A regional education authority is equipping secondary schools to teach mechanisms and control. It wants a desktop robotic right hand, with four fingers and a thumb, on a base that turns. Pupils must see how each finger folds and must be able to set every motion by hand at the base, without a computer. They will also push the fingers about and plug in the wrong adapter.

The authority buys by open tender, one lot a year, and keeps the hands for at least five years. School technicians repair them, so wearing parts must be obtainable from more than one source. The hands are used indoors and dry, at 10 to 35 °C, in lessons of short movements and short grips. They stand loose on a desk and are stored on cupboard shelves. One control must stop all motion.

The maker is a medium-sized builder of teaching equipment. It has machining, sheet metal, plastics moulding, printing, woodwork and assembly, and regular suppliers of castings, extrusions, springs, turned parts, electronics and finishes.

| Need | Target or limit |
|---|---|
| Volume | 1,000 a year |
| Price to the authority | 180 euros at most |
| Supply, already in the schools | 5 V, 6 A adapter, 5.5 × 2.1 mm barrel plug |
| Wrong adapter (reversed, or 12 V) | no damage |
| Height, fingers open | 280 mm at most |
| Foot on the desk | 120 × 200 mm at most |
| Mass | 650 g at most |
| Grip, hand upright | round bar, 28 mm across, 100 g |
| Lift at each fingertip | 30 g |
| Turn of the hand | 90° each way; half a turn within 1 s |
| Finger, open to closed | within 0.5 s |
| Stability | stands loose with the bar held, at any angle of turn |
| Repair | any finger motor changed in 30 min with hand tools |

# The design

## What the adapter and the desk allow

The adapter gives 6 A. A 9 g micro servo draws up to 0.7 A and a standard servo 1.7 A. Five micros and one standard stall together at 5 × 0.7 + 1.7 = 5.2 A, and the logic takes 0.1 A. That settles six motors.

The loads are a 1 N bar shared by four fingers, 0.3 N at one fingertip, and whatever a stalled servo does to its own linkage. The last is the largest of these. Pupils' pushes come on top; the brief gives them no force, so one has to be agreed.

## One motor for three joints

| Choice | Option | Verdict |
|---|---|---|
| Finger drive | a servo at each of 15 joints | 15 × 0.7 = 10.5 A; the adapter can't feed it |
| | cords and return springs | a cord only pulls, so the servo always works against a spring |
| | **one servo, pushrod and rigid links** | drives both ways, and pupils see it work |
| Finger servos | a row standing in a forearm | adds 32 mm to a 251 mm hand; over 280 |
| | **in the palm plate** | short rods, and only leads cross the swivel |
| Swivel bearing | separate turntable | more pieces and price for a light hand |
| | **the servo's own two ball bearings** | chosen |
| Controller | inside the drum | a 92 × 68 board needs a 111 mm bore, and its knobs are out of reach |
| | **on the foot, before the drum** | chosen |

## How a digit folds

The first phalanx is 36 mm long, the middle 22 mm, and the fingertip 24.5 mm to the centre of its round end (17.5 mm on little finger and thumb). The servo's 7.5 mm crank pushes a 30 mm rod onto an 11 mm tail. About 124° of crank gives 74° at the knuckle.

A Z link from a fixed pin beside the knuckle folds the middle joint by 64°. A curved link from the first phalanx folds the tip by 63°. The fingertip therefore turns 200° in all.

Middle phalanx and fingertip meet in a half-lap, 1.3 and 1.7 mm thick, so both lie in one 3 mm plane.

Pupils will bend fingers backwards. A dowel in the first phalanx lands on the knuckle bracket's nose at 4° and stops the finger there. The curved link then still has a 6.2 mm lever on the tip. Pushed shut, a finger drives its servo's plastic gears backwards. Nothing in the model protects them yet: the horn must slip, unless the gears are shown to bear it.

Each pivot is a screw or stud that clamps a flanged brass bush. The plate runs on the 3.94 mm sleeve in a bore that anodising closes to 3.99 mm. Tightening the nut can't jam the joint, because the sleeve is longer than the plate is thick.

## Torque and strength

| Axis | Needs | Has |
|---|---|---|
| Swivel | 0.34 kg at 50 mm, to 300°/s in 0.1 s: 0.045 N m | 0.27 N m rated, 0.8 peak |
| Finger servo | 30 g at the tip: about 28 N mm at the worst angle (estimate) | 50 N mm rated, 150 peak |
| Grip | about 0.2 N a finger (estimate) | 1.3 to 1.5 N at rated torque (estimate) |

If a tip is blocked at full curl and the servo stalls, the Z link loads its fixed pin with about 53 N (estimate). The link runs 8.3 mm off the middle of the bracket's ear, which is 6.4 × 1.52 mm at its root: 53 × 8.3 / 2.5 = 180 MPa before the notch effect of the bend relief. Its edge will yield slightly. This stays open: the servo cuts off only once it has stalled, so the ear needs thicker sheet or a wider root.

## A drum without pillars

The swivel servo's case is centred in the lid, so the hand stands 10.1 mm off the drum's axis. With the shaft central, the far ear would reach 37.35 mm out in a drum of 37.5 mm radius, over a lid screw.

The 40 mm high drum is an extruded tube with four screw ports inside. Lid and foot screw straight into its faced ends. A drum weighs about 47 g, so a year takes some 50 kg of profile and one run can serve several tenders.

The foot takes the full 120 mm that the brief allows: on one 100 mm wide, 5.6 × 39 / 251 = 0.9 N sideways on a raised fingertip would tip the hand over. It is aluminium: the same plate in steel weighs 325 g more and breaks the mass limit.

## Pieces at 1,000 hands a year

Moulding the three phalanx kinds, the short tip and two links needs six tools. At an assumed 5,000 euros each, that is 30 euros a hand in the first year, a sixth of the price. Laser-cut plate needs no such tools, and all the aluminium sheet pieces share four thicknesses.

| Piece (count) | Material | Process and what it asks |
|---|---|---|
| Carrier (1) | 6061-T6, 2.28 mm | laser; M2 tapped, dowel holes reamed |
| First and middle phalanges (5 + 5), fingertips (3 + 2) | 6061-T6, 3.04 mm | laser; holes drilled in jigs, pivot bores reamed; laps milled with a root radius |
| Knuckle brackets (5), wrist bracket (1) | 5052-H32, 1.52 mm | laser, bent at one thickness inside radius |
| Z and curved links (5 + 5) | 5052-H32, 1.21 mm | laser, eyes reamed |
| Lid (1), foot plate (1) | 5052-H32, 1.52 and 3.04 mm | laser |
| Drum (1) | 6063-T6 | extruded, sawn, faced, tapped |
| Bushes (10 + 25) | brass C360 | turned |
| Pushrods (5) | stainless 304 | 2 mm wire, threaded M2 |
| Palm cover (1) | acrylic, 2 mm | laser |
| Controller board (1) | FR4 | etched, placed, soldered |

Metal sheet pieces are anodised, most of them after tumbling to take off sharp edges.

Servos, horns, ball links, standoffs, spacers, dowels and ISO screws are bought. All are common sizes, but second sources for the wearing parts, above all the stall-protected micro servo and the turned bushes, have still to be named. Whether gears and bushes last five years isn't shown; it takes a count of cycles and an endurance test.

## Supply and leads

Six knobs set six servos. A slide switch cuts all drive power and is the stop. A 6 A resettable fuse limits the current, and two MOSFETs behind it shut out a reversed adapter or one above about 6 V. Each servo has its own resettable fuse. Such fuses hold less at 35 °C, so whether the main one still carries 5.3 A must be checked from its data.

The finger leads run between carrier and cover, through two ties, and hang in a bow before the wrist. Each has at least 100 mm from tie to wrap, which lie 72 mm apart at the ends of the turn. A spiral wrap tied to the drum takes them down to the board. Stock 300 mm leads reach.

## Building and mending it

1. Build each digit aside on its knuckle bracket, with rod and horn, and see that it folds freely.
2. Press the dowels into the carrier; screw on standoffs and servos.
3. Set each digit on its dowel and key slot, with its horn on the spline, and fix it with two screws from the palm side; then fit the horn's centre screw.
4. Screw drum and board standoffs to the foot, thread the wrap's tie through the drum's wall, then fit lid with swivel servo, and the controller.
5. Fit disc horn and wrist bracket; stand the hand's two legs in the bracket's slots and bolt it.
6. Lay and tie the leads, close the cover, plug in, wrap.

To change a finger servo, take off the cover, free its lead, remove the digit and undo two ear screws. These go into tapped holes: they lie 2.5 mm from the case, where a 4 mm nut would leave no room for a spanner.

## Check against the brief

| Target | Verdict |
|---|---|
| 1,000 a year | not shown: no press or mould tools for the plates, but the hours per hand have to be set against the maker's capacity |
| 180 euros | not costed; served by six hobby servos, laser-cut plates and no turntable bearing; parts and labour to be priced before release |
| 5 V, 6 A | met: 5.3 A with all stalled; the main fuse's hold at 35 °C to be checked |
| Wrong adapter | to be tested |
| Height 280 mm | met: 251 mm |
| Foot 120 × 200 mm | met: 120 × 174 mm |
| Mass 650 g | to be weighed: the pieces add up to about 600 g |
| 100 g bar | to be tested; only on the cover's top edge |
| 30 g at a fingertip | to be tested |
| 90° each way, half turn in 1 s | range met; 180 / 300 = 0.6 s unloaded, to be tested |
| Finger in 0.5 s | 124 / 500 = 0.25 s unloaded, to be tested |
| Stability | met standing still: turned aside, the bar hangs 45 mm from the foot's middle, 4 mm inside the feet's centres |
| Motor change in 30 min | to be tested |

Weak spots not yet solved, besides the bracket's ear and the finger servos' gears:
- Lower down, the bare fingertips don't hold a bar on the smooth cover; they need rubber pads.
- About 20 N sideways on a long fingertip yields the 1.3 mm lap; the tip joint needs thicker plate.
- An open fingertip has some 3 mm of side play each way (estimate); longer sleeves in thicker plate would lessen it.
- About 1 N sideways on a raised fingertip tips the hand over, even on the full 120 mm foot. Its rubber feet stand 11 mm in from the edge, so at 600 g it tips at 5.9 × 49 / 251 = 1.15 N at best, and sooner toward the side where the hand stands off the drum's axis. The hand has to stand loose, so the foot needs more width or ballast, and the authority must be asked to allow it.
- The swivel has no brake, and its servo's bearings take every knock; their load has to be worked out, and a turntable bearing added if it is too high.

design.py (build123d, millimetres) builds the pieces and their assembly, and ends with product, the parts list, where each made piece names the folder of its shop programs. Its other words: bodies: what moves as one, the first standing still; joins: how the copies of a body hold; joints: a tree, each at 0 in the pose drawn; stops: copies that meet at the end of a range; loops: pins that close a linkage; cables: drawn only; order: each copy with the way it comes from, and how far; show: about six seconds of the product at work; yearly: how many are made in a year; spec: the ratings, loads, sizes and flows of such a product; drives: what moves each axis; tools: tool points with their payload. Part 1 of 2:

FILE: design.py
"""Desktop robotic right hand: five linkage digits on micro servos, on a swivel drum with its controller."""

import math

from build123d import *


# Stock
PLATE = 3.04  # phalanges and foot plate
SHEET = 1.52  # lid, wrist bracket and knuckle brackets
THIN = 1.21  # links
CARRIER_T = 2.28
COVER_T = 2
CLEAR = {2: 2.2, 2.5: 2.7, 3: 3.2}  # clearance holes
PITCH = {2: 0.4, 2.5: 0.45, 3: 0.5}
COAT = 0.01  # anodising; half of it grows outward, so it closes a hole by its thickness
MOUTH = 0.3  # lead-in chamfer of the pivot bores, dowel holes and screw ports

# Fasteners
PAN_HEAD = {2: (4, 1.6), 3: (5.6, 2.4)}  # ISO 7045: across, high
BUTTON_HEAD = {2: (3.5, 1.3, 1.3), 2.5: (4.7, 1.4, 1.5), 3: (5.7, 1.65, 2)}  # ISO 7380: across, high, key
SUNK_HEAD = 5.6  # ISO 10642 M2.5
NUT = {2: (4, 1.6), 2.5: (5, 2), 3: (5.5, 2.4)}  # across flats, high
LOCKNUT_H, JAM_NUT_H = {2: 2.2, 2.5: 2.75, 3: 4}, 1
WASHER_D, WASHER_T = {2.5: 6, 3: 7}, 0.5  # ISO 7089
CLINCH_D, CLINCH_H, CLINCH_HOLE, CLINCH_SHANK, CLINCH_EDGE, CLINCH_PITCH = 6.3, 1.5, 4.2, 0.9, 4.8, 6.8  # self-clinching nut M2.5
STUD_D, STUD_L = 2.5, 8  # self-clinching flush stud of the tip joint
STANDOFF_AF, STANDOFF_THREAD = 5.5, 8

# Hobby servos: the ears' underside is z = 0, the output's axis is z, the lead leaves at +x
MICRO = dict(length=22.8, width=12.2, ears=32.3, ear_t=2.5, holes=(27.8, 0), hole=2, up=6.8, down=15.9, axis=6.1, boss=11.6, boss_h=4, gear=5.6, spline=4.8, teeth=21, spline_h=3, screw=2, window=23.8, notch=0, rib=0)
STANDARD = dict(length=40.4, width=20, ears=54.5, ear_t=2.5, holes=(49.5, 10), hole=4.4, up=10, down=26.7, axis=10.1, boss=13, boss_h=1.6, gear=10, spline=5.9, teeth=25, spline_h=3.8, screw=3, window=40.9, notch=2.5, rib=1.6)
WINDOW_PLAY, NOTCH_W = 0.5, 5  # the lead goes in by a notch, or first, with the case tipped
LEAD_UP = 4  # lead above the case's bottom
HORN_FLOOR = 1.2  # horn above the spline's end
HORN_T, CRANK = 1.5, 7.5
DISC_D, DISC_T, DISC_PCD = 20, 2.5, 14  # 25-tooth disc horn, four M3

# Base
RUBBER_D, RUBBER_H, RUBBER_IN = 16, 5, 11
FOOT_W, FOOT_BACK, FOOT_FRONT, FOOT_R = 120, 45, -129, 10
RUBBER_AT = [(s * (FOOT_W / 2 - RUBBER_IN), y) for s in (-1, 1) for y in (FOOT_BACK - RUBBER_IN, FOOT_FRONT + 2 * RUBBER_IN)]
DRUM_D = 75
DRUM_H, DRUM_WALL, DRUM_EDGE = 40, 1.5, 0.3
PORT_R = 32.5  # the lid's screws
PORT_D, PORT_NECK, PORT_SLIT, PORT_THREAD, PORT_BLEND = 6, 2.5, 1.25, 9, 0.4  # screw ports inside the drum, tapped M3 at both ends
PORT_HOLE = 3.5  # in lid and foot plate, for ports that lie 0.15 off their places
GROMMET_AT, GROMMET_HOLE, GROMMET_BORE, GROMMET_D, GROMMET_LIP = (-17, -21), 10, 7, 14, 2
FOOT_TOP = RUBBER_H + PLATE
LID_Z = FOOT_TOP + DRUM_H
LID_TOP = LID_Z + SHEET
SWIVEL_X = STANDARD["axis"] - STANDARD["length"] / 2  # the case is centred in the lid, so its shaft is not
SWIVEL_RANGE = 90  # each way

# Palm: x from the swivel's axis toward the thumb, y up from the carrier's lower edge
WRIST_W, WRIST_H, WRIST_R, WRIST_TOE = 39, 13, 3, 11
WRIST_SLOT_X, WRIST_SLOT_W, WRIST_SLOT_H = 6.5, 2.5, 3.5
SLOT_PLAY = 0.15  # of the carrier's legs
PALM_LIFT, PALM_AHEAD = 4, 12  # carrier above the horn, and its palm side before the axis
WRIST_SCREWS = [(-13, 4.5), (13, 4.5)]
COVER_GAP = 16
GRIP_AT = (0, 86, 25)  # middle of the gripped bar
COVER_SCREWS = [(17.5, 57.5), (-21.5, 47.5), (11, 27.5)]
COVER_OUTLINE = [(7, 4.5, 7), (28, 14.5, 10), (37, 23, 6), (36, 68, 5), (-2.5, 73, 20), (-37, 62.5, 10), (-44.5, 63.5, 2), (-40, 39, 30), (-35, 28, 6), (-1.5, 29.5, 8), (-0.5, 10, 5)]  # x, y, corner radius

# Digit: x along it from the knuckle, y toward the palm side, z along the pivots; z = 0 is the middle of the fingertip
OPEN, STRAIGHT, RAISED, CURLED, SHUT = 4, 6, 13, 76, 78  # first phalanx from the palm's plane; it meets its stop at OPEN
FIRST_L, MIDDLE_L = 36, 22
TIP_L, SHORT_TIP_L = 24.5, 17.5  # to the centre of the round end
ROD_ARM = (11, 228)  # tail of the first phalanx: radius, angle
Z_PIN = Vector(7.5, 14)
Z_ARM, Z_LINK_L = (17, 194), 24  # tail of the middle phalanx
LUG_ARM = (9, 15)  # lug of the first phalanx, from the middle joint
PAD_ARM, CURVED_LINK_L = (11, 61), 20.5  # pin in the fingertip's pad
KNUCKLE_R, JOINT_R, LAP_R, TAIL_R, LUG_R, PAD_R, END_R, EYE_R = 4.5, 5, 5.5, 3.7, 3, 3.2, 2.5, 3.5
LAP_ROOM, LAP_ROOT_R, MIDDLE_LAP, TIP_LAP = 6, 0.38, 1.3, 1.7  # half-lap of the tip joint
BORE, BALL_HOLE = 4, 2.1  # every pivot's reamed bore, and the hole for a ball link's screw
RUN_PLAY, END_PLAY, LAP_PLAY = 0.05, 0.3, 0.15  # of a sleeve in its anodised bore; of the first phalanx, as rolled, and of the milled lap on their sleeves
SLEEVE_D = BORE - COAT - RUN_PLAY
FLANGE_D, FLANGE_T, BUSH_HOLE, BUSH_LEAD_IN = 7, 0.8, 2.6, (0.15, 0.3)  # lead-in: deep, long
Z_SPACER, PAD_SPACER = (7, 6), (6, 4)  # across, long
DOWEL_D, DOWEL_L, DOWEL_PRESS, DOWEL_PLAY = 2, 5, 0.02, 0.03  # ISO 2338; its holes are reamed so much tight or free
STOP_ARM = 10  # dowel in the first phalanx, which lands on the knuckle bracket's nose
KNUCKLE_BACK = 7  # knuckle behind the carrier
WEB_FROM, WEB_TO, WALL_LOW, EAR_R, EAR_RELIEF = -16, 2.3, -0.5, 3.8, 1.3
ACCESS_D, ACCESS_RIM = 5.2, 4.4  # hole in the ear's wall for the knuckle's screw and its driver
KEY_W, KEY_H = 4, 3.1  # a dowel under the knuckle locates the bracket on the carrier, and a key at the web's far end clocks it
KEY_PLAY, KEY_ROOM, KEY_LEAD_IN = 0.2, 0.6, 0.5  # its slot fits it across, and stands clear of it at each end
BRACKET_SCREWS = [WEB_FROM + CLINCH_EDGE + k * CLINCH_PITCH for k in (0, 1)]
TAB_TOP, TAB_LEFT, TAB_RIGHT, THUMB_TAB_LEFT = 3, -11, -0.2, -13.5
SERVO_BACK = -30  # servo's shaft along the digit
ROD_CENTRES, ROD_D, ROD_THREAD = 30, 2, 8.5
BALL_D, BALL_W, BALL_NECK = 4.8, 6, 3  # M2 ball link
SOCKET_D, SOCKET_W, SOCKET_L, SHANK_D, SHANK_BORE, ROD_IN = 6.8, 2.6, 11, 4, 7, 6
ROD_L = ROD_CENTRES - 2 * (SOCKET_L - ROD_IN)

# Levels along the pivots
FACE = PLATE / 2
FIRST_Z = FACE + FLANGE_T + END_PLAY / 2
FIRST_TOP = FIRST_Z + PLATE
PLATE_SLEEVE, THIN_SLEEVE = PLATE + END_PLAY, MIDDLE_LAP + LAP_PLAY
LINK_PLAY = THIN_SLEEVE - THIN  # end play that lets a link's eye tilt 2 degrees, where its two pins aren't parallel
SLEEVE_TOP = FACE + FLANGE_T + PLATE_SLEEVE
Z_LINK_TOP = -FACE - FLANGE_T
PAD_TOP = FACE + PAD_SPACER[1]
CURVED_Z = (FIRST_TOP + PAD_TOP) / 2
LINK_BUSH_L = THIN_SLEEVE + FLANGE_T
TIP_BUSH_TOP = TIP_LAP - FACE + LINK_BUSH_L
SPACER_TOP = Z_LINK_TOP - LINK_BUSH_L
EAR_Z = SPACER_TOP - Z_SPACER[1] - SHEET
WEB_Z = (EAR_Z + FACE) / 2

# Controller
BOARD_W, BOARD_L, BOARD_T, BOARD_R, BOARD_Y, BOARD_LIFT = 92, 68, 1.6, 4, -90, 8
BOARD_SCREWS = [(x, y) for x in (-42, 42) for y in (-30, 30)]
BOARD_TOP = FOOT_TOP + BOARD_LIFT + BOARD_T
HEADER_AT = [((k - 2.5) * 10, 18) for k in range(6)]
PIN_PITCH, PIN, PIN_GRIP, PIN_OUT, PIN_TAIL, PLUG_H = 2.54, 0.64, 0.02, 6, 3, 14
HEADER_HOLES = [(k * PIN_PITCH, 0, 1) for k in (-1, 0, 1)]  # x, y, diameter
KNOB_AT = [((k - 2.5) * 14, -18) for k in range(6)]
POT_SIZE, KNOB_D, KNOB_H, KNOB_TURN = (9.8, 11, 6.8), 6, 20, 140
POT_HOLES = [(-2.5, 7.5, 1), (0, 7.5, 1), (2.5, 7.5, 1), (-4.4, 0.5, 1.8), (4.4, 0.5, 1.8)]
SWITCH_AT, SWITCH_SIZE, SWITCH_LEVER, SWITCH_TRAVEL = (-26, 4), (6.9, 12.7, 8), (3, 4, 5), 4
SWITCH_HOLES = [(0, k * 4.7, 1.8) for k in (-1, 0, 1)]
JACK_AT, JACK_SIZE, JACK_AXIS = (-34, 4), (13, 10, 10), 5.5
JACK_HOLES = [(0, 0, 3), (-6, 0, 2.3), (-7, -4.5, 2.5), (-7, 4.5, 2.5), (-9, 0, 1.6)]

# Leads
WIRE, LEAD_BEND, LEAD_DIP = 1.2, 3.6, 7
LEAD_LEVEL = (MICRO["down"] + CARRIER_T + COVER_GAP) / 2  # between the servos and the cover
PALM_TIES = {"Finger tie": (-10.5, 32.5, 3), "Thumb tie": (3, 32.5, 2)}  # x, y and the leads that it holds to the carrier
# For each digit: its loop's step aside, its way under the cover, its tie and its layer there, its way out of the palm, and its layer in the wrap
LEAD_WAYS = [(-6, [(-26, 45, 17), (-22.5, 42, 16), (-13.5, 40.5, 9.5)], ("Finger tie", 2), [(-11.5, 25, 12)], -2),
             (-4.5, [(-4, 57, 17), (-1, 48.5, 13.5), (-6.5, 41, 7)], ("Finger tie", 1), [(-11, 24, 9.5)], -1),
             (6, [(-3.5, 58, 14), (-1.5, 47, 6), (-7, 40.5, 4.5)], ("Finger tie", 0), [(-9, 22.5, 9)], 0),
             (6, [(21, 52.5, 17), (15.5, 47, 14), (5, 40, 7)], ("Thumb tie", 1), [(-2.5, 17, 14.5)], 1),
             (10, [(26.5, 33.5, 15.5), (13, 42.5, 4), (5, 39, 4)], ("Thumb tie", 0), [(7, 13.5, 11.5), (8, 11, 13), (12, 5.5, 18)], 2)]
# The service loops bow out before the wrist: 100 or more from tie to wrap, which lie 72 apart at the swivel's ends
LEAD_BOWS = [[(-17.5, -48.5, 96), (-18, -69.5, 84), (-19, -68.5, 72.5), (-21, -53.5, 62.5)],
             [(-16.5, -49.5, 92), (-16, -66.5, 83.5), (-17.5, -67, 73), (-20.5, -49, 63.5)],
             [(-14, -45, 89.5), (-12, -66, 83.5), (-14, -66.5, 74.5), (-19, -48, 65.5)],
             [(-11.5, -38, 80.5), (-8, -64, 81), (-10, -66, 76), (-16, -46.5, 66)],
             [(6, -43.5, 72.5), (5, -60.5, 70), (-7.5, -57, 68), (-12.5, -44, 64)]]
SWIVEL_LEAD_IN = [(-25.5, -7, 28), (-21, -18, 36)]  # inside the drum
SWIVEL_LEAD_LOOP = [(-20, -29, 62), (-18.5, -34, 70), (-12, -35, 72.5), (-4, -36, 67.5), (2, -40, 57), (-2, -41, 47.5), (-11, -38.5, 42.5), (-18.5, -34.5, 41), (-29, -33, 39), (-36.5, -39, 33), (-34, -48, 25)]
WRAP_BEARING, WRAP_FOOT, WRAP_LEAN, WRAP_L = 243, 20, 9, 35.5  # its foot is tied to the drum
WRAP_BORE, WRAP_D, WRAP_PITCH, WRAP_CUT = 6.6, 8, 7.5, 0.5
RIBBON_W = 3 * WIRE
TIE_DOWN, RELIEF_UP = 10, 4  # the ties on the wrap, from its top and from its foot
TIE_W, TIE_T, TIE_HEAD, TIE_HOLE, TIE_HOLE_OUT = 2.5, 0.8, (4.5, 3.5, 4.5), 3.5, 1

UP = (Align.CENTER, Align.CENTER, Align.MIN)
DOWN = (Align.CENTER, Align.CENTER, Align.MAX)
FLIP = Rot(180, 0, 0)


def polar(radius, angle):
    return Vector(radius * math.cos(math.radians(angle)), radius * math.sin(math.radians(angle)))


def heading(v):
    return math.degrees(math.atan2(v.Y, v.X))


def meet(a, ra, b, rb, side):
    """The point ra from a and rb from b, left (1) or right (-1) of the line from a to b."""
    span = (b - a).length
    return a + polar(ra, heading(b - a) + side * math.degrees(math.acos((ra**2 + span**2 - rb**2) / (2 * ra * span))))


def spline_top(servo):
    return servo["up"] + servo["boss_h"] + servo["spline_h"]


def horn_top(servo):
    return spline_top(servo) + HORN_FLOOR


def case_middle(servo):
    return servo["axis"] - servo["length"] / 2


def ear_holes(servo):
    along, across = servo["holes"]
    return sorted({(case_middle(servo) + i * along / 2, j * across / 2) for i in (-1, 1) for j in (-1, 1)})


def spot(place, x=0, y=0, z=0):
    return (place * Pos(x, y, z)).position


def way(place, x=0, y=0, z=0):
    return spot(place, x, y, z) - place.position


WRIST = Pos(SWIVEL_X, 0, LID_TOP + horn_top(STANDARD))
PALM = WRIST * Pos(0, CARRIER_T - PALM_AHEAD, PALM_LIFT) * Rot(90, 0, 0)  # on the carrier's back, z toward the palm side
SWIVEL = Pos(SWIVEL_X, 0, LID_TOP) * Rot(0, 0, 180)
BOARD = Pos(0, BOARD_Y, BOARD_TOP)
WRAP = Rot(0, 0, WRAP_BEARING) * Pos((DRUM_D + WRAP_D) / 2, 0, WRAP_FOOT) * Rot(0, WRAP_LEAN, 0)
RELIEF_Z = spot(WRAP, -WRAP_D / 2 - DRUM_WALL, 0, RELIEF_UP).Z - FOOT_TOP
RELIEF_HOLES = [Rot(0, 0, WRAP_BEARING) * Pos(DRUM_D / 2, s * (WRAP_D / 2 + TIE_HOLE_OUT), RELIEF_Z) * Rot(0, 90, 0) for s in (-1, 1)]
PORTS = [Rot(0, 0, 90 * k) * Pos(PORT_R, 0) for k in range(4)]
DISC_SCREWS = [polar(DISC_PCD / 2, 45 + 90 * k) for k in range(4)]


class Digit:
    """The places of one digit's links with its first phalanx at the angle bend."""

    def __init__(self, name, knuckle, fan, servo_side, tip_length, bend):
        self.name, self.sizes, self.tip_length = name, (name, knuckle, fan, servo_side, tip_length), tip_length
        self.flat = Pos(*knuckle) * Rot(0, 0, -fan)
        self.window = self.flat * Pos(servo_side, SERVO_BACK) * Rot(0, 0, 90)
        self.servo = PALM * self.window * FLIP
        self.root = PALM * self.flat * Plane((0, 0, -KNUCKLE_BACK), (0, 1, 0), (1, 0, 0)).location
        joint = polar(FIRST_L, bend)
        tail = meet(Z_PIN, Z_LINK_L, joint, Z_ARM[0], -1)
        middle = (heading(tail - joint) - Z_ARM[1]) % 360
        lap = joint + polar(MIDDLE_L, middle)
        lug = joint + polar(LUG_ARM[0], bend + LUG_ARM[1])
        pad = meet(lug, CURVED_LINK_L, lap, PAD_ARM[0], 1)
        tip = (heading(pad - lap) - PAD_ARM[1]) % 360
        z_link, curved_link = heading(tail - Z_PIN), heading(pad - lug) % 360
        self.first = self.root * Rot(0, 0, bend)
        self.middle = self.root * Pos(joint) * Rot(0, 0, middle)
        self.tip = self.root * Pos(lap) * Rot(0, 0, tip)
        self.z_link = self.root * Pos(Z_PIN) * Rot(0, 0, z_link)
        self.curved_link = self.root * Pos(lug) * Rot(0, 0, curved_link)
        self.tail, self.pad = self.root * Pos(tail), self.root * Pos(pad)
        self.upper_ball = self.first * Pos(polar(*ROD_ARM)) * Pos(0, 0, FIRST_Z - BALL_W / 2)
        ball, level = (self.servo.inverse() * self.upper_ball).position, horn_top(MICRO) + BALL_W / 2
        crank = heading(meet(Vector(), CRANK, Vector(ball.X, ball.Y), math.sqrt(ROD_CENTRES**2 - (ball.Z - level) ** 2), -1))
        self.horn = self.servo * Rot(0, 0, crank)
        self.lower_ball = self.horn * Pos(CRANK, 0, level)
        along = self.upper_ball.position - self.lower_ball.position
        self.rod = Plane(self.lower_ball.position, along.cross(way(self.servo, z=1)), along).location
        self.angles = {"servo": crank, "knuckle": bend, "middle joint": middle - bend, "tip joint": tip - middle, "Z link pin": z_link, "curved link pin": curved_link - bend}

    def travel(self, joint):
        """How far the joint turns from here to the open and to the shut digit."""
        return [round(Digit(*self.sizes, bend).angles[joint] - self.angles[joint], 2) for bend in (OPEN, SHUT)]

    def corner(self, across, along, radius):
        return (*tuple(spot(self.flat, across, along))[:2], radius)

    def tab(self, right, left, edge=TAB_LEFT):
        """The carrier's corners round this knuckle, between shoulders that lie right and left along the digit."""
        return [self.corner(TAB_RIGHT, right, 1.5), self.corner(TAB_RIGHT, TAB_TOP, 1), self.corner(edge, TAB_TOP, 1), self.corner(edge, left, 1.5)]


# Name, knuckle on the palm, fan toward the thumb, servo's offset toward the thumb, fingertip, bend
LITTLE = Digit("little", (-40.5, 81.5), -8, 1.5, SHORT_TIP_L, CURLED)
RING = Digit("ring", (-18, 91), -2, 5, TIP_L, CURLED)
MIDDLE = Digit("middle", (6.5, 97), 0, 0.5, TIP_L, RAISED)
INDEX = Digit("index", (31, 87.5), 5, 0.5, TIP_L, RAISED)
THUMB = Digit("thumb", (57, 39), 58, 0.5, SHORT_TIP_L, CURLED)
DIGITS = [LITTLE, RING, MIDDLE, INDEX, THUMB]
SERVO_HOLES = [spot(d.window, *hole) for d in DIGITS for hole in ear_holes(MICRO)]
BRACKET_HOLES = [spot(d.flat, WEB_Z, x) for d in DIGITS for x in BRACKET_SCREWS]
DOWEL_HOLES = [spot(d.flat, WEB_Z) for d in DIGITS]
CARRIER_OUTLINE = [(-23, 0, 3), (23, 0, 3), (46, 22.5, 2), *THUMB.tab(-12, -4, THUMB_TAB_LEFT), (39, 49.5, 1.5), (38.5, 66.5, 3), *INDEX.tab(-12, -10), (11, 87, 2),
                   *MIDDLE.tab(-10, -10.5), *RING.tab(-5, -14), *LITTLE.tab(-5, -10), (-46, 47, 30), (-42, 30.5, 15)]


# Outlines
def rounded(corners):
    """A face through corners (x, y, radius)."""
    with BuildSketch(mode=Mode.PRIVATE) as sketch:
        Polygon(*[c[:2] for c in corners], align=None)
        for x, y, radius in corners:
            if radius:
                fillet(sketch.vertices().sort_by_distance((x, y, 0))[0], radius)
    return sketch.sketch


def tangent_outline(circles):
    """A face bounded by arcs (centre, radius) and the tangents between them, anticlockwise; a negative radius is a hollow."""
    rings = [(Vector(centre), radius) for centre, radius in circles]
    pairs = list(zip(rings, rings[1:] + rings[:1]))
    normals = [heading(b - a) - math.degrees(math.acos((ra - rb) / (b - a).length)) for (a, ra), (b, rb) in pairs]
    with BuildSketch(mode=Mode.PRIVATE) as sketch:
        with BuildLine():
            for k, ((a, ra), (b, rb)) in enumerate(pairs):
                come, go = normals[k - 1], normals[k]
                sweep = (go - come) % math.copysign(360, ra)
                ThreePointArc(a + polar(ra, come), a + polar(ra, come + sweep / 2), a + polar(ra, go))
                Line(a + polar(ra, go), b + polar(rb, go))
        make_face()
    return sketch.sketch


def servo_cutout(servo, hole):
    """The window and the ear holes of a hobby servo."""
    with BuildSketch(mode=Mode.PRIVATE) as sketch:
        with Locations((case_middle(servo), 0)):
            RectangleRounded(servo["window"], servo["width"] + WINDOW_PLAY, 0.8)
        if servo["notch"]:
            with Locations((case_middle(servo) + servo["window"] / 2, 0)):
                RectangleRounded(2 * servo["notch"], NOTCH_W, 1)
        with Locations(*ear_holes(servo)):
            Circle(hole / 2)
    return sketch.sketch


def spline_section(servo):
    with BuildSketch(mode=Mode.PRIVATE) as sketch:
        Polygon(*[polar(servo["spline"] / 2 - 0.3 * (k % 2), 180 * k / servo["teeth"]) for k in range(2 * servo["teeth"])], align=None)
    return sketch.sketch


WALL_ROOT = KNUCKLE_BACK - 2 * SHEET  # where the knuckle bracket's bends end


def pivot_wall():
    """The knuckle bracket's wall that carries the first phalanx; its nose stops the open digit."""
    low, nose, stop = -KNUCKLE_R, STOP_ARM + DOWEL_D, polar(STOP_ARM, OPEN).Y - DOWEL_D / 2
    return rounded([(WEB_FROM, WALL_ROOT, 0), (WEB_FROM, WALL_LOW, 1.5), (-7, WALL_LOW, 3), (-2.5, low, 3), (8, low, 4), (nose, -2.5, 1), (nose, stop, 0.5),
                    (STOP_ARM - DOWEL_D, stop, 1.5), (WEB_TO, WALL_ROOT, 0)])


def ear_wall():
    """The knuckle bracket's wall whose ear reaches over the carrier to the Z link's fixed pin."""
    near, far, top, low = Z_PIN.X - EAR_R, Z_PIN.X + EAR_R, Z_PIN.Y, -ACCESS_D / 2 - ACCESS_RIM
    with BuildSketch(mode=Mode.PRIVATE) as sketch:
        add(rounded([(WEB_FROM, WALL_ROOT, 0), (WEB_FROM, WALL_LOW, 1.5), (-10, WALL_LOW, 3), (-3.5, low, 3), (far, low, 11), (far, top, 0), (near, top, 0), (near, WALL_ROOT, 0)]))
        with Locations(Z_PIN):
            Circle(EAR_R)
        with Locations((WEB_TO + EAR_RELIEF, WALL_ROOT)):  # round relief between the bend's end and the ear's root
            Circle(EAR_RELIEF, mode=Mode.SUBTRACT)
    return sketch.sketch


def wrist_foot():
    """The wrist bracket's flat on the disc horn: four M3 on a circle of 14."""
    half, root = WRIST_W / 2, SHEET - PALM_AHEAD
    with BuildSketch(mode=Mode.PRIVATE) as sketch:
        add(rounded([(-half, root, 0), (half, root, 0), (half, -3, WRIST_R), (7, WRIST_TOE, 8), (-7, WRIST_TOE, 8), (-half, -3, WRIST_R)]))
        Circle(PAN_HEAD[3][0] / 2 + 0.7, mode=Mode.SUBTRACT)
        with Locations(*DISC_SCREWS):
            Circle(CLEAR[3] / 2, mode=Mode.SUBTRACT)
    return sketch.sketch


def wrist_upright():
    """The wrist bracket's flat on the carrier; y is the height above the horn."""
    half = WRIST_W / 2
    with BuildSketch(mode=Mode.PRIVATE) as sketch:
        add(rounded([(-half, 2 * SHEET, 0), (half, 2 * SHEET, 0), (half, WRIST_H, WRIST_R), (-half, WRIST_H, WRIST_R)]))
        with Locations(*[(x, y + PALM_LIFT) for x, y in WRIST_SCREWS]):
            Circle(CLEAR[3] / 2, mode=Mode.SUBTRACT)
    return sketch.sketch


def fitted_hole(d):
    """A reamed hole with a lead-in, which also clears the radius under a bush's flange."""
    CounterSinkHole(d / 2, d / 2 + MOUTH, counter_sink_angle=90)


# Made pieces: palm
def make_carrier():
    with BuildPart() as carrier:
        with BuildSketch():
            add(rounded(CARRIER_OUTLINE))
            with Locations((-WRIST_SLOT_X, 0), (WRIST_SLOT_X, 0)):  # legs that stand in the wrist bracket's slots
                Rectangle(WRIST_SLOT_W - SLOT_PLAY, 2 * (PALM_LIFT - SHEET))
            with Locations(*[d.window for d in DIGITS]):
                add(servo_cutout(MICRO, 2), mode=Mode.SUBTRACT)  # M2
            with Locations(*[d.flat * Pos(WEB_Z, WEB_FROM - SHEET) for d in DIGITS]):  # slot for each knuckle bracket's key
                Rectangle(KEY_W + KEY_PLAY, 2 * (SHEET + KEY_ROOM), mode=Mode.SUBTRACT)
            with Locations(*BRACKET_HOLES):
                Circle(CLEAR[2.5] / 2, mode=Mode.SUBTRACT)
            with Locations(*[(x + s * (RIBBON_W / 2 + TIE_HOLE_OUT), y) for x, y, _ in PALM_TIES.values() for s in (-1, 1)]):
                Circle(CLEAR[3] / 2, mode=Mode.SUBTRACT)
            with Locations(*COVER_SCREWS, *WRIST_SCREWS):
                Circle(CLEAR[3] / 2, mode=Mode.SUBTRACT)
        extrude(amount=CARRIER_T)
        with Locations(*[Pos(p) * FLIP for p in DOWEL_HOLES]):
            fitted_hole(DOWEL_D - DOWEL_PRESS)
    return carrier.part


def make_palm_cover():
    with BuildPart() as cover:
        with BuildSketch():
            add(rounded(COVER_OUTLINE))
            with Locations(*COVER_SCREWS):
                Circle(CLEAR[3] / 2, mode=Mode.SUBTRACT)
        extrude(amount=COVER_T)
    return cover.part


def make_wrist_bracket():
    with BuildPart() as bracket:
        extrude(wrist_foot(), amount=SHEET)
        revolve(bracket.faces().sort_by(Axis.Y)[0], Axis((0, SHEET - PALM_AHEAD, 2 * SHEET), (-1, 0, 0)), 90)
        extrude(Plane.XZ.offset(PALM_AHEAD) * wrist_upright(), amount=SHEET)
        with Locations(*[(s * WRIST_SLOT_X, -PALM_AHEAD - SHEET, 0) for s in (-1, 1)]):  # slots through the bend for the carrier's legs
            Box(WRIST_SLOT_W, 4 * SHEET, 2 * WRIST_SLOT_H, mode=Mode.SUBTRACT)
    return bracket.part


def make_knuckle_bracket():
    with BuildPart() as bracket:
        with Locations((WEB_FROM, KNUCKLE_BACK - SHEET, EAR_Z + 2 * SHEET)):
            Box(WEB_TO - WEB_FROM, SHEET, FACE - EAR_Z - 4 * SHEET, align=Align.MIN)
        sides = bracket.faces().sort_by(Axis.Z)
        revolve(sides[0], Axis((0, WALL_ROOT, EAR_Z + 2 * SHEET), (-1, 0, 0)), 90)
        revolve(sides[-1], Axis((0, WALL_ROOT, FACE - 2 * SHEET), (1, 0, 0)), 90)
        extrude(Plane.XY.offset(EAR_Z) * ear_wall(), amount=SHEET)
        extrude(Plane.XY.offset(FACE - SHEET) * pivot_wall(), amount=SHEET)
        with BuildSketch(Plane.YZ.offset(WEB_FROM)):  # key
            with Locations((KNUCKLE_BACK - SHEET / 2, WEB_Z)):
                Rectangle(SHEET, KEY_W)
        revolve(axis=Axis((WEB_FROM, KNUCKLE_BACK + SHEET, 0), (0, 0, -1)), revolution_arc=90)
        with Locations((WEB_FROM - 1.5 * SHEET, KNUCKLE_BACK + (SHEET + KEY_H) / 2, WEB_Z)):
            Box(SHEET, KEY_H - SHEET, KEY_W)
        chamfer(bracket.edges(Select.LAST).filter_by(Axis.X).group_by(Axis.Y)[-1], KEY_LEAD_IN)
        with Locations((0, 0, EAR_Z + SHEET)):
            Hole(ACCESS_D / 2, SHEET)
        with Locations((0, 0), Z_PIN):
            Hole(BUSH_HOLE / 2)
        with BuildSketch(Plane.XZ.offset(-KNUCKLE_BACK)):
            with Locations(*[(x, WEB_Z) for x in BRACKET_SCREWS]):
                Circle(CLINCH_HOLE / 2)
        extrude(amount=SHEET, mode=Mode.SUBTRACT)
        with Locations(Pos(0, KNUCKLE_BACK, WEB_Z) * Rot(-90, 0, 0)):
            fitted_hole(DOWEL_D + DOWEL_PLAY)
    return bracket.part


# Made pieces
def make_first_phalanx():
    joint, tail = Vector(FIRST_L, 0), polar(*ROD_ARM)
    lug = joint + polar(*LUG_ARM)
    outline = [(tail, LUG_R), ((8, -13), -10), ((FIRST_L - 9, -13), -10), (joint + Vector(1, -1), JOINT_R), (lug, LUG_R), (joint, JOINT_R), ((FIRST_L / 2, 52.5), -50), ((0, 0), KNUCKLE_R)]
    with BuildPart() as phalanx:
        extrude(tangent_outline(outline), amount=PLATE)
        with Locations(FLIP, Pos(joint) * FLIP):
            fitted_hole(BORE)
        with Locations(Pos(STOP_ARM, 0) * FLIP):
            fitted_hole(DOWEL_D - DOWEL_PRESS)
        with Locations(tail):
            Hole(BALL_HOLE / 2)
        with Locations(lug):
            Hole(2.5 / 2)  # M2.5
    return phalanx.part


def lap_room():
    """What a half-lap takes away, with the radius that it leaves at its root."""
    with BuildPart(mode=Mode.PRIVATE) as room:
        Cylinder(LAP_ROOM, PLATE, align=UP)
        fillet(room.edges().filter_by(GeomType.CIRCLE), LAP_ROOT_R)
    return room.part


def make_middle_phalanx():
    tail, room = polar(*Z_ARM), lap_room()
    outline = [(tail, TAIL_R), ((4, -35), -30), ((MIDDLE_L, 0), LAP_R), ((MIDDLE_L - 6.5, 6), -3.2), ((0, 0), JOINT_R)]
    with BuildPart() as phalanx:
        extrude(tangent_outline(outline), amount=PLATE)
        Hole(BUSH_HOLE / 2)
        with Locations(tail + Vector(0, 0, PLATE)):
            CounterSinkHole(BUSH_HOLE / 2, SUNK_HEAD / 2, counter_sink_angle=90)
        with Locations((MIDDLE_L, 0, -MIDDLE_LAP)):
            add(room, mode=Mode.SUBTRACT)
        with Locations((MIDDLE_L, 0, PLATE)):
            fitted_hole(BORE)
    return phalanx.part


def fingertip(length):
    """Its back falls from a crown through a hollow to the round end, like a nail."""
    pad, room = polar(*PAD_ARM), lap_room()
    outline = [((0, 0), LAP_R), ((length - 9, -0.5), 4), ((length - 2, -8.5), -6), ((length, 0), END_R), (pad, PAD_R), ((0.5, 7.5), -2)]
    with BuildPart() as tip:
        extrude(tangent_outline(outline), amount=PLATE)
        with Locations((0, 0, TIP_LAP)):
            add(room, mode=Mode.SUBTRACT)
        Hole(STUD_D / 2)
        with Locations(pad):
            Hole(2.5 / 2)  # M2.5
    return tip.part


def make_fingertip():
    return fingertip(TIP_L)


def make_short_fingertip():
    return fingertip(SHORT_TIP_L)


def make_z_link():
    knee = 7
    outline = [((0, 0), EYE_R), ((knee, 0.5), 4), ((Z_LINK_L - knee, -5), -4), ((Z_LINK_L, 0), EYE_R), ((Z_LINK_L - knee, -0.5), 4), ((knee, 5), -4)]
    with BuildPart() as link:
        extrude(tangent_outline(outline), amount=THIN)
        with Locations(FLIP, (Z_LINK_L, 0, THIN)):
            fitted_hole(BORE)
    return link.part


def make_curved_link():
    """Its hollow side passes round the tip joint's nut."""
    outline = [((0, 0), EYE_R), ((CURVED_LINK_L / 2, -13), -12), ((CURVED_LINK_L, 0), EYE_R), ((CURVED_LINK_L / 2, -11), 15)]
    with BuildPart() as link:
        extrude(tangent_outline(outline), amount=THIN)
        with Locations((0, 0, THIN), (CURVED_LINK_L, 0, THIN)):
            fitted_hole(BORE)
    return link.part


def bush(sleeve_l):
    """The pivot's screw or nut clamps the bush; the link runs on its sleeve with end play."""
    hole, sleeve, length, (deep, long) = BUSH_HOLE / 2, SLEEVE_D / 2, FLANGE_T + sleeve_l, BUSH_LEAD_IN
    with BuildPart() as part:
        with BuildSketch(Plane.XZ):
            Polygon((hole, 0), (FLANGE_D / 2, 0), (FLANGE_D / 2, FLANGE_T), (sleeve, FLANGE_T), (sleeve, length - long), (sleeve - deep, length), (hole, length), align=None)
        revolve(axis=Axis.Z)
    return part.part


def make_phalanx_bush():
    return bush(PLATE_SLEEVE)


def make_link_bush():
    return bush(THIN_SLEEVE)


def make_pushrod():
    with BuildPart() as rod:  # M2 at both ends
        Cylinder(ROD_D / 2, ROD_L, align=UP)
        chamfer(rod.edges().filter_by(GeomType.CIRCLE), 0.3)
    return rod.part


# Made pieces: base
def make_lid():
    with BuildPart() as lid:
        with BuildSketch():
            Circle(DRUM_D / 2)
            with Locations(Pos(SWIVEL_X, 0) * Rot(0, 0, 180)):
                add(servo_cutout(STANDARD, CLEAR[3]), mode=Mode.SUBTRACT)
            with Locations(*PORTS):
                Circle(PORT_HOLE / 2, mode=Mode.SUBTRACT)
            with Locations(GROMMET_AT):
                Circle(GROMMET_HOLE / 2, mode=Mode.SUBTRACT)
        extrude(amount=SHEET)
    return lid.part


def make_drum():
    """An extruded tube; lid and foot plate are screwed to the ends of its four ports, which are slit toward the middle."""
    bore = DRUM_D / 2 - DRUM_WALL
    with BuildPart() as drum:
        with BuildSketch():
            Circle(DRUM_D / 2)
            Circle(bore, mode=Mode.SUBTRACT)
            with Locations(*PORTS):
                Circle(PORT_D / 2)
                Rectangle(bore + DRUM_WALL / 2 - PORT_R, PORT_NECK, align=(Align.MIN, Align.CENTER))
                Circle((3 - PITCH[3]) / 2, mode=Mode.SUBTRACT)
                Rectangle(PORT_D, PORT_SLIT, align=(Align.MAX, Align.CENTER), mode=Mode.SUBTRACT)
        extrude(amount=DRUM_H)
        fillet([edge for edge in drum.edges().filter_by(Axis.Z) if edge.distance_to((0, 0, 0)) < bore + DRUM_WALL / 2], PORT_BLEND)
        chamfer(drum.edges().sort_by(SortBy.LENGTH)[-2:], DRUM_EDGE)
        with Locations(*[port * end for port in PORTS for end in (Pos(0, 0, DRUM_H), FLIP)]):
            CounterSinkHole(3 / 2, 3 / 2 + MOUTH, PORT_THREAD, counter_sink_angle=90)  # M3
        with Locations(*RELIEF_HOLES):  # for the relief tie
            Hole(TIE_HOLE / 2, 2 * DRUM_WALL)
    return drum.part


def make_foot_plate():
    with BuildPart() as foot:
        with BuildSketch():
            with Locations((0, (FOOT_BACK + FOOT_FRONT) / 2)):
                RectangleRounded(FOOT_W, FOOT_BACK - FOOT_FRONT, FOOT_R)
            with Locations(*PORTS):
                Circle(PORT_HOLE / 2, mode=Mode.SUBTRACT)
            with Locations(*[(x, BOARD_Y + y) for x, y in BOARD_SCREWS]):
                Circle(CLEAR[3] / 2, mode=Mode.SUBTRACT)
        extrude(amount=PLATE)
    return foot.part


def make_controller_board():
    with BuildPart() as board:
        with BuildSketch():
            RectangleRounded(BOARD_W, BOARD_L, BOARD_R)
            with Locations(*BOARD_SCREWS):
                Circle(CLEAR[3] / 2, mode=Mode.SUBTRACT)
            for places, holes in ((HEADER_AT, HEADER_HOLES), (KNOB_AT, POT_HOLES), ([SWITCH_AT], SWITCH_HOLES), ([JACK_AT], JACK_HOLES)):
                for dx, dy, d in holes:
                    with Locations(*[(x + dx, y + dy) for x, y in places]):
                        Circle(d / 2, mode=Mode.SUBTRACT)
        extrude(amount=BOARD_T)
    return board.part


# Bought pieces: fasteners
def shank(d, length):
    with BuildPart(mode=Mode.PRIVATE) as part:
        Cylinder(d / 2, length, align=DOWN)
        chamfer(part.edges().sort_by(Axis.Z)[0], 0.12 * d)
    return part.part


def domed_head(across, high, rim, crown):
    with BuildPart(mode=Mode.PRIVATE) as head:
        with BuildSketch(Plane.XZ):
            with BuildLine():
                Polyline((crown / 2, high), (0, high), (0, 0), (across / 2, 0), (across / 2, rim))
                RadiusArc((across / 2, rim), (crown / 2, high), -across / 2)
            make_face()
        revolve(axis=Axis.Z)
    return head.part


def make_pan_screw(d, length):
    across, high = PAN_HEAD[d]
    with BuildPart() as screw:
        add([shank(d, length), domed_head(across, high, 0.45 * high, 0.6 * across)])
        with BuildSketch(Plane.XY.offset(high)):
            Rectangle(0.52 * across, 0.13 * across)
            Rectangle(0.13 * across, 0.52 * across)
        extrude(amount=-0.6 * high, mode=Mode.SUBTRACT)
    return screw.part


def make_button_screw(d, length):
    across, high, key = BUTTON_HEAD[d]
    with BuildPart() as screw:
        add([shank(d, length), domed_head(across, high, 0.15 * high, 0.45 * across)])
        with BuildSketch(Plane.XY.offset(high)):
            RegularPolygon(key / 2, 6, major_radius=False)
        extrude(amount=-0.7 * high, mode=Mode.SUBTRACT)
    return screw.part


def make_sunk_screw(d, length):
    with BuildPart() as screw:
        add(shank(d, length))
        Cone(d / 2, SUNK_HEAD / 2, (SUNK_HEAD - d) / 2, align=DOWN)
        with BuildSketch():
            RegularPolygon(BUTTON_HEAD[d][2] / 2, 6, major_radius=False)
        extrude(amount=-1.1, mode=Mode.SUBTRACT)
    return screw.part


def hexagon(flats, high):
    with BuildPart(mode=Mode.PRIVATE) as part:
        Cylinder(0.59 * flats, high, align=UP)
        chamfer(part.edges().filter_by(GeomType.CIRCLE), 0.08 * flats)
        with BuildSketch():
            RegularPolygon(flats / 2, 6, major_radius=False)
        extrude(amount=high, mode=Mode.INTERSECT)
    return part.part


def make_jam_nut():
    with BuildPart() as nut:
        add(hexagon(NUT[ROD_D][0], JAM_NUT_H))
        Hole(ROD_D / 2)
    return nut.part


def make_clinch_nut():
    with BuildPart() as nut:
        Cylinder(CLINCH_D / 2, CLINCH_H, align=UP)
        Cylinder(CLINCH_HOLE / 2, CLINCH_SHANK, align=DOWN)
        Hole(2.5 / 2)
    return nut.part


def make_clinch_stud():
    with BuildPart() as stud:  # its ribbed head, 4.1 across, is pressed flush into the plate
        add(shank(STUD_D, STUD_L), rotation=(180, 0, 0))
    return stud.part


def make_locknut(d):
    flats, high = NUT[d]
    with BuildPart() as nut:
        add(hexagon(flats, high))
        with Locations((0, 0, high)):
            Cone(0.47 * flats, 0.4 * flats, LOCKNUT_H[d] - high, align=UP)
        Hole(d / 2)
    return nut.part


def make_washer(d):
    with BuildPart() as washer:
        Cylinder(WASHER_D[d] / 2, WASHER_T, align=UP)
        Hole(CLEAR[d] / 2)
    return washer.part


def make_spacer(across, length):
    with BuildPart() as spacer:
        Cylinder(across / 2, length, align=UP)
        Hole(CLEAR[2.5] / 2)
    return spacer.part


def make_dowel_pin():
    with BuildPart() as pin:
        Cylinder(DOWEL_D / 2, DOWEL_L, align=UP)
        chamfer(pin.edges().filter_by(GeomType.CIRCLE), DOWEL_D / 10)
    return pin.part


def make_standoff(length):
    with BuildPart() as standoff:
        add(hexagon(STANDOFF_AF, length), rotation=(0, 0, 30))
        with Locations(Pos(0, 0, length), FLIP):
            Cylinder(3 / 2, min(STANDOFF_THREAD, length / 2), align=DOWN, mode=Mode.SUBTRACT)  # M3
    return standoff.part


# Bought pieces: drives
def make_servo_case(servo):
    length, width, up, down = (servo[k] for k in ("length", "width", "up", "down"))
    with BuildPart() as case:
        with BuildSketch(Plane((case_middle(servo), 0, -down))):
            RectangleRounded(length, width, width / 20)
        extrude(amount=up + down)
        with BuildSketch(*[Plane((case_middle(servo), 0, z)) for z in (up / 2, 6 - down)]):  # seams of the three-part case
            Rectangle(length + 1, width + 1)
            Rectangle(length - 0.6, width - 0.6, mode=Mode.SUBTRACT)
        extrude(amount=0.25, mode=Mode.SUBTRACT)
        with BuildSketch():
            with Locations((case_middle(servo), 0)):
                RectangleRounded(servo["ears"], width, 1)
            with Locations(*ear_holes(servo)):
                Circle(servo["hole"] / 2, mode=Mode.SUBTRACT)
            with Locations(*[(x + math.copysign(servo["hole"], x), y) for x, y in ear_holes(servo)]):  # each hole is slit to the ear's end
                Rectangle(2 * servo["hole"], servo["hole"] / 2, mode=Mode.SUBTRACT)
        extrude(amount=servo["ear_t"])
        if servo["rib"]:  # a gusset on each ear
            with BuildSketch(Plane.XZ):
                with Locations((case_middle(servo), servo["ear_t"])):
                    Trapezoid(servo["ears"], servo["ear_t"], 20, align=(Align.CENTER, Align.MIN))
            extrude(amount=servo["rib"] / 2, both=True)
        with BuildSketch(Plane.XY.offset(up)):  # covers of the last two gears
            Circle(servo["boss"] / 2)
            with Locations((-servo["boss"] / 2 - 0.15 * servo["gear"], 0)):
                Circle(servo["gear"] / 2)
        extrude(amount=servo["boss_h"])
        with Locations((0, 0, up + servo["boss_h"])):
            Hole(servo["spline"] / 2 + 0.03, 4)
        with Locations((servo["axis"], 0, LEAD_UP - down)):
            Box(2, 3 * WIRE + 0.6, WIRE + 0.6, mode=Mode.SUBTRACT)
    return case.part


def make_servo_output(servo):
    with BuildPart() as output:
        with Locations((0, 0, servo["up"] + servo["boss_h"])):
            Cylinder(servo["spline"] / 2, 4, align=DOWN)
        extrude(Plane.XY.offset(spline_top(servo)) * spline_section(servo), amount=-servo["spline_h"])
        with Locations((0, 0, spline_top(servo))):
            Hole(servo["screw"] / 2, 6)
    return output.part


def make_servo_horn():
    with BuildPart() as horn:
        with Locations((0, 0, horn_top(MICRO))):
            Cylinder(3.6, HORN_FLOOR + MICRO["spline_h"] - 0.5, align=DOWN)
        extrude(Plane.XY.offset(horn_top(MICRO)) * tangent_outline([((0, 0), 3.2), ((CRANK, 0), 2.5)]), amount=-HORN_T)
        extrude(Plane.XY.offset(spline_top(MICRO)) * spline_section(MICRO), amount=-MICRO["spline_h"], mode=Mode.SUBTRACT)
        with Locations((0, 0, horn_top(MICRO)), (CRANK, 0, horn_top(MICRO))):
            Hole(BALL_HOLE / 2)
    return horn.part


def make_disc_horn():
    with BuildPart() as horn:
        Cylinder(DISC_D / 2, DISC_T, align=DOWN)
        Cylinder(4.5, HORN_FLOOR + STANDARD["spline_h"] - 0.5, align=DOWN)
        extrude(Plane.XY.offset(-HORN_FLOOR) * spline_section(STANDARD), amount=-STANDARD["spline_h"], mode=Mode.SUBTRACT)
        Hole(CLEAR[3] / 2)
        with Locations(*DISC_SCREWS):
            Hole(3 / 2)  # M3
    return horn.part


def make_link_ball():
    with BuildPart() as ball:
        Sphere(BALL_D / 2)
        Cylinder(BALL_NECK / 2, BALL_W)
        with Locations((0, 0, BALL_W / 2 - 0.2), (0, 0, 0.2 - BALL_W / 2)):
            Cylinder(2, 0.4)
        Hole(BALL_HOLE / 2)
    return ball.part


def make_link_socket():
    with BuildPart() as socket:
        Cylinder(SOCKET_D / 2, SOCKET_W, rotation=(90, 0, 0))
        Box(3, SOCKET_W - 0.4, SOCKET_D / 2, align=UP)
        with Locations((0, 0, SOCKET_L)):
            Cylinder(SHANK_D / 2, SOCKET_L - SOCKET_D / 2 + 0.2, align=DOWN)
            Hole(ROD_D / 2, SHANK_BORE)
        Sphere(BALL_D / 2 + 0.03, rotation=(90, 0, 0), mode=Mode.SUBTRACT)
    return socket.part


# Bought pieces: electrics and trim
def solder_pins(holes):
    with BuildSketch(mode=Mode.PRIVATE) as sketch:
        for x, y, d in holes:
            with Locations((x, y)):
                Circle(d / 2 - 0.1)
    return sketch.sketch


def make_servo_header():
    with BuildPart() as header:
        Box(3 * PIN_PITCH, PIN_PITCH, PIN_PITCH, align=UP)
        with Locations(*[(x, y, -PIN_TAIL) for x, y, _ in HEADER_HOLES]):
            Box(PIN, PIN, PIN_TAIL + PIN_PITCH + PIN_OUT, align=UP)
    return header.part


def make_servo_plug():
    with BuildPart() as plug:
        Box(3 * PIN_PITCH + 0.3, PIN_PITCH + 0.1, PLUG_H, align=UP)
        chamfer(plug.edges().filter_by(Axis.Z).group_by(Axis.Y)[0], 0.6)  # keying bevels
        with Locations(*[(x, y) for x, y, _ in HEADER_HOLES]):
            Box(PIN - PIN_GRIP, PIN - PIN_GRIP, PIN_OUT + 1, align=UP, mode=Mode.SUBTRACT)
    return plug.part


def make_potentiometer():
    with BuildPart() as pot:
        Box(*POT_SIZE, align=UP)
        fillet(pot.edges().filter_by(Axis.Z), 0.8)
        with Locations((0, 6.5)):
            Box(7, 3.5, 2.5, align=UP)
        extrude(solder_pins(POT_HOLES), amount=-PIN_TAIL)
        with Locations((0, 0, POT_SIZE[2])):
            Hole(KNOB_D / 2 + 0.04, 4)
    return pot.part


def make_knob():
    with BuildPart() as knob:
        with Locations((0, 0, KNOB_H)):
            Cylinder(KNOB_D / 2, KNOB_H - POT_SIZE[2] + 4, align=DOWN)
            with PolarLocations(KNOB_D / 2, 12):
                Box(0.6, 0.6, 7, align=DOWN, mode=Mode.SUBTRACT)
            with Locations((0, 1.2)):
                Box(0.7, 2.4, 0.5, align=DOWN, mode=Mode.SUBTRACT)  # pointer
    return knob.part


def make_power_switch():
    with BuildPart() as switch:
        Box(*SWITCH_SIZE, align=UP)
        extrude(solder_pins(SWITCH_HOLES), amount=-PIN_TAIL)
        with Locations((0, 0, SWITCH_SIZE[2])):
            Box(SWITCH_LEVER[0] + 0.1, SWITCH_LEVER[1] + SWITCH_TRAVEL, 1, align=DOWN, mode=Mode.SUBTRACT)
    return switch.part


def make_switch_lever():
    with BuildPart() as lever:
        Box(*SWITCH_LEVER, align=UP)
        chamfer(lever.edges().group_by(Axis.Z)[-1], 0.3)
    return lever.part


def make_supply_jack():
    with BuildPart() as jack:  # barrel 5.5 x 2.1
        with Locations((1 - JACK_SIZE[0] / 2, 0)):
            Box(*JACK_SIZE, align=UP)
        extrude(solder_pins(JACK_HOLES), amount=-PIN_TAIL)
        with BuildSketch(Plane((1 - JACK_SIZE[0], 0, JACK_AXIS), z_dir=(1, 0, 0))):
            Circle(6.3 / 2)
            Circle(2 / 2, mode=Mode.SUBTRACT)
        extrude(amount=9.5, mode=Mode.SUBTRACT)
    return jack.part


def make_rubber_foot():
    with BuildPart() as foot:
        Cone(0.42 * RUBBER_D, RUBBER_D / 2, RUBBER_H, align=DOWN)
    return foot.part


def make_grommet():
    with BuildPart() as grommet:
        with Locations((0, 0, GROMMET_LIP / 2), (0, 0, -SHEET - GROMMET_LIP / 2)):
            Cylinder(GROMMET_D / 2, GROMMET_LIP)
        fillet(grommet.edges().filter_by(GeomType.CIRCLE), 0.4 * GROMMET_LIP)
        Cylinder(GROMMET_HOLE / 2, SHEET, align=DOWN)
        Hole(GROMMET_BORE / 2)
    return grommet.part


def make_spiral_wrap():
    radius, band = (WRAP_D + WRAP_BORE) / 4, WRAP_PITCH - WRAP_CUT
    with BuildPart() as wrap:
        with BuildLine():
            Helix(WRAP_PITCH, WRAP_L - band, radius, center=(0, 0, band / 2))
        with BuildSketch(Plane.XZ):
            with Locations((radius, band / 2)):
                Rectangle((WRAP_D - WRAP_BORE) / 2, band)
        sweep(is_frenet=True)
    return wrap.part


def make_cable_tie():
    with BuildPart() as tie:
        Cylinder(WRAP_D / 2 + TIE_T, TIE_W)
        with Locations((0, (WRAP_D + TIE_HEAD[1] + TIE_T) / 2)):
            Box(*TIE_HEAD)
        Hole(WRAP_D / 2)
    return tie.part


def make_relief_tie():
    """Round the wrap's foot and through the drum's wall."""
    half, lean = WRAP_D / 2, math.radians(WRAP_LEAN)
    inside = math.sqrt((DRUM_D / 2 - DRUM_WALL) ** 2 - half**2)
    back = (DRUM_D / 2 + half - inside) / math.cos(lean) + (RELIEF_UP + TIE_W / 2) * math.tan(lean)
    with BuildPart() as tie:
        with BuildSketch():
            for more, mode in ((TIE_T, Mode.ADD), (0, Mode.SUBTRACT)):
                Circle(half + more, mode=mode)
                Rectangle(back + more, 2 * (half + more), align=(Align.MAX, Align.CENTER), mode=mode)
        extrude(amount=TIE_W / 2, both=True)
        with Locations((0, (WRAP_D + TIE_HEAD[1] + TIE_T) / 2)):
            Box(*TIE_HEAD)
    return tie.part


def make_palm_tie(leads):
    """Round a stack of flat leads and through the carrier, whose back is z = 0."""
    top = CARRIER_T + leads * WIRE
    with BuildPart() as tie:
        with BuildSketch(Plane.XZ):
            with Locations((0, top / 2)):
                RectangleRounded(RIBBON_W + 2 * TIE_T, top + 2 * TIE_T, TIE_T)
                Rectangle(RIBBON_W, top, mode=Mode.SUBTRACT)
        extrude(amount=TIE_W / 2, both=True)
        with Locations(Pos(0, 0, top + (TIE_HEAD[1] + TIE_T) / 2) * Rot(90, 0, 0)):
            Box(*TIE_HEAD)
    return tie.part


def at(place, z):
    return place * Pos(0, 0, z)


def under(place, z):
    return place * Pos(0, 0, z) * FLIP


if __name__ == "__main__":
    pan = {size: make_pan_screw(*size) for size in [(2, 6), (2, 12), (2, 14), (3, 5), (3, 6), (3, 8), (3, 10)]}

    button = {size: make_button_screw(*size) for size in [(2, 6), (2.5, 5), (2.5, 6), (2.5, 10), (2.5, 12), (2.5, 14), (3, 5), (3, 8)]}
    sunk, jam_nut, clinch_nut, clinch_stud, dowel_pin = make_sunk_screw(2.5, 10), make_jam_nut(), make_clinch_nut(), make_clinch_stud(), make_dowel_pin()
    washer = {d: make_washer(d) for d in WASHER_D}
    locknut = {d: make_locknut(d) for d in LOCKNUT_H}
    standoff = {length: make_standoff(length) for length in (BOARD_LIFT, COVER_GAP)}
    rubber_foot, header, plug, potentiometer, knob = make_rubber_foot(), make_servo_header(), make_servo_plug(), make_potentiometer(), make_knob()
    micro_case, micro_output, horn = make_servo_case(MICRO), make_servo_output(MICRO), make_servo_horn()
    ball, socket, pushrod = make_link_ball(), make_link_socket(), make_pushrod()
    knuckle_bracket, first_phalanx, middle_phalanx = make_knuckle_bracket(), make_first_phalanx(), make_middle_phalanx()
    long_tip, short_tip, z_link, curved_link = make_fingertip(), make_short_fingertip(), make_z_link(), make_curved_link()
    phalanx_bush, link_bush, link_spacer, pad_spacer = make_phalanx_bush(), make_link_bush(), make_spacer(*Z_SPACER), make_spacer(*PAD_SPACER)
    palm_ties = {name: PALM * Pos(x, y) * make_palm_tie(leads) for name, (x, y, leads) in PALM_TIES.items()}
    web = [[d.root * Pos(x, KNUCKLE_BACK, WEB_Z) * Rot(-90, 0, 0) for d in DIGITS] for x in BRACKET_SCREWS]
    ears = [d.servo * Pos(*hole) * Rot(0, 0, 30) for hole in ear_holes(MICRO) for d in DIGITS]
    board_posts = [Pos(x, BOARD_Y + y) for x, y in BOARD_SCREWS]

    assembly = Compound(children=[
        *[d.root * knuckle_bracket for d in DIGITS],  # Knuckle bracket
        *[at(d.first, FIRST_Z) * first_phalanx for d in DIGITS],  # First phalanx
        *[at(d.middle, -FACE) * middle_phalanx for d in DIGITS],  # Middle phalanx
        *[at(d.tip, -FACE) * long_tip for d in (RING, MIDDLE, INDEX)],  # Fingertip
        *[at(d.tip, -FACE) * short_tip for d in (LITTLE, THUMB)],  # Short fingertip
        *[at(d.z_link, Z_LINK_TOP - THIN - LINK_PLAY / 2) * z_link for d in DIGITS],  # Z link
        *[at(d.curved_link, CURVED_Z + LINK_PLAY / 2) * curved_link for d in DIGITS],  # Curved link
        *[d.first * Pos(STOP_ARM, 0, FIRST_TOP - DOWEL_L) * dowel_pin for d in DIGITS],  # Dowel pin

        *[at(d.root, FACE) * phalanx_bush for d in DIGITS],  # Phalanx bush
        *[at(d.root, SLEEVE_TOP) * washer[2.5] for d in DIGITS],  # Washer
        *[under(d.root, FACE - SHEET) * button[2.5, 10] for d in DIGITS],  # Screw M2.5x10
        *[at(d.root, SLEEVE_TOP + WASHER_T) * locknut[2.5] for d in DIGITS],  # Black locknut M2.5

        *[at(d.middle, FACE) * phalanx_bush for d in DIGITS],  # Phalanx bush
        *[at(d.middle, SLEEVE_TOP) * washer[2.5] for d in DIGITS],  # Washer
        *[under(d.middle, -FACE) * button[2.5, 12] for d in DIGITS],  # Screw M2.5x12
        *[at(d.middle, SLEEVE_TOP + WASHER_T) * locknut[2.5] for d in DIGITS],  # Locknut M2.5

        *[at(d.z_link, EAR_Z + SHEET) * link_spacer for d in DIGITS],  # Link spacer
        *[at(d.z_link, SPACER_TOP) * link_bush for d in DIGITS],  # Link bush
        *[under(d.z_link, EAR_Z) * washer[2.5] for d in DIGITS],  # Washer
        *[under(d.z_link, EAR_Z - WASHER_T) * button[2.5, 14] for d in DIGITS],  # Screw M2.5x14
        *[at(d.z_link, Z_LINK_TOP) * locknut[2.5] for d in DIGITS],  # Locknut M2.5

        *[under(d.tail, -FACE) * link_bush for d in DIGITS],  # Link bush
        *[at(d.tail, FACE) * sunk for d in DIGITS],  # Sunk screw M2.5x10
        *[under(d.tail, -FACE - LINK_BUSH_L) * locknut[2.5] for d in DIGITS],  # Locknut M2.5

        *[under(d.tip, TIP_BUSH_TOP) * link_bush for d in DIGITS],  # Link bush
        *[at(d.tip, -FACE) * clinch_stud for d in DIGITS],  # Clinch stud M2.5x8
        *[at(d.tip, TIP_BUSH_TOP) * locknut[2.5] for d in DIGITS],  # Black locknut M2.5

        *[under(d.curved_link, FIRST_TOP + LINK_BUSH_L) * link_bush for d in DIGITS],  # Link bush
        *[at(d.curved_link, FIRST_TOP + LINK_BUSH_L) * button[2.5, 5] for d in DIGITS],  # Screw M2.5x5
        *[at(d.pad, FACE) * pad_spacer for d in DIGITS],  # Pad spacer
        *[under(d.pad, PAD_TOP + LINK_BUSH_L) * link_bush for d in DIGITS],  # Link bush
        *[at(d.pad, PAD_TOP + LINK_BUSH_L) * button[2.5, 10] for d in DIGITS],  # Screw M2.5x10

        *[at(p, CARRIER_T) * button[2.5, 6] for p in web[0]],  # Screw M2.5x6
        *[at(p, CARRIER_T) * button[2.5, 5] for p in web[1]],  # Screw M2.5x5
        *[under(p, -SHEET) * clinch_nut for p in web[0] + web[1]],  # Clinch nut M2.5
        *[at(PALM * Pos(p), CARRIER_T - DOWEL_L) * dowel_pin for p in DOWEL_HOLES],  # Dowel pin

        *[d.servo * micro_case for d in DIGITS],  # Micro servo
        *[d.horn * micro_output for d in DIGITS],  # Micro servo output
        *[d.horn * horn for d in DIGITS],  # Servo horn
        *[at(d.horn, horn_top(MICRO)) * button[2, 6] for d in DIGITS],  # Horn screw M2x6
        *[at(p, MICRO["ear_t"]) * pan[2, 6] for p in ears],  # Screw M2x6

        *[d.lower_ball * ball for d in DIGITS],  # Link ball
        *[d.upper_ball * ball for d in DIGITS],  # Link ball
        *[d.rod * socket for d in DIGITS],  # Link socket
        *[under(d.rod, ROD_CENTRES) * Rot(0, 0, 90) * socket for d in DIGITS],  # Link socket
        *[at(d.rod, SOCKET_L - ROD_IN) * pushrod for d in DIGITS],  # Pushrod
        *[at(d.rod, z) * jam_nut for z in (SOCKET_L, ROD_CENTRES - SOCKET_L - JAM_NUT_H) for d in DIGITS],  # Jam nut M2
        *[under(d.lower_ball, -BALL_W / 2 - HORN_T) * pan[2, 12] for d in DIGITS],  # Screw M2x12
        *[at(d.lower_ball, BALL_W / 2) * locknut[2] for d in DIGITS],  # Locknut M2
        *[at(d.upper_ball, BALL_W / 2 + PLATE) * pan[2, 14] for d in DIGITS],  # Screw M2x14
        *[under(d.upper_ball, -BALL_W / 2) * locknut[2] for d in DIGITS],  # Locknut M2

        PALM * make_carrier(),  # Carrier-1
        at(PALM, CARRIER_T + COVER_GAP) * make_palm_cover(),  # Palm cover-1
        *[PALM * Pos(x, y, CARRIER_T) * standoff[COVER_GAP] for x, y in COVER_SCREWS],  # Cover standoff
        *[PALM * Pos(x, y) * FLIP * pan[3, 8] for x, y in COVER_SCREWS],  # Black screw M3x8
        *[PALM * Pos(x, y, CARRIER_T + COVER_GAP + COVER_T) * pan[3, 6] for x, y in COVER_SCREWS],  # Screw M3x6
        WRIST * make_wrist_bracket(),  # Wrist bracket-1
        *[PALM * Pos(x, y, CARRIER_T + SHEET) * pan[3, 10] for x, y in WRIST_SCREWS],  # Black screw M3x10
        *[PALM * Pos(x, y) * FLIP * locknut[3] for x, y in WRIST_SCREWS],  # Locknut M3
        *[at(WRIST * Pos(p), SHEET) * button[3, 5] for p in DISC_SCREWS],  # Horn screw M3x5
        at(SWIVEL, horn_top(STANDARD)) * make_disc_horn(),  # Disc horn-1
        WRIST * pan[3, 6],  # Screw M3x6-4
        SWIVEL * make_servo_output(STANDARD),  # Swivel servo output-1

        SWIVEL * make_servo_case(STANDARD),  # Swivel servo-1
        *[SWIVEL * Pos(x, y, STANDARD["ear_t"]) * washer[3] for x, y in ear_holes(STANDARD)],  # Washer M3
        *[SWIVEL * Pos(x, y, STANDARD["ear_t"] + WASHER_T) * pan[3, 10] for x, y in ear_holes(STANDARD)],  # Black screw M3x10
        *[SWIVEL * Pos(x, y, -SHEET) * FLIP * Rot(0, 0, 30) * locknut[3] for x, y in ear_holes(STANDARD)],  # Locknut M3
        Pos(0, 0, LID_Z) * make_lid(),  # Lid-1
        Pos(*GROMMET_AT, LID_TOP) * make_grommet(),  # Grommet-1
        Pos(0, 0, FOOT_TOP) * make_drum(),  # Drum-1
        *[at(p, LID_TOP) * button[3, 8] for p in PORTS],  # Screw M3x8
        *[under(p, RUBBER_H) * pan[3, 10] for p in PORTS],  # Black screw M3x10
        Pos(0, 0, RUBBER_H) * make_foot_plate(),  # Foot plate-1
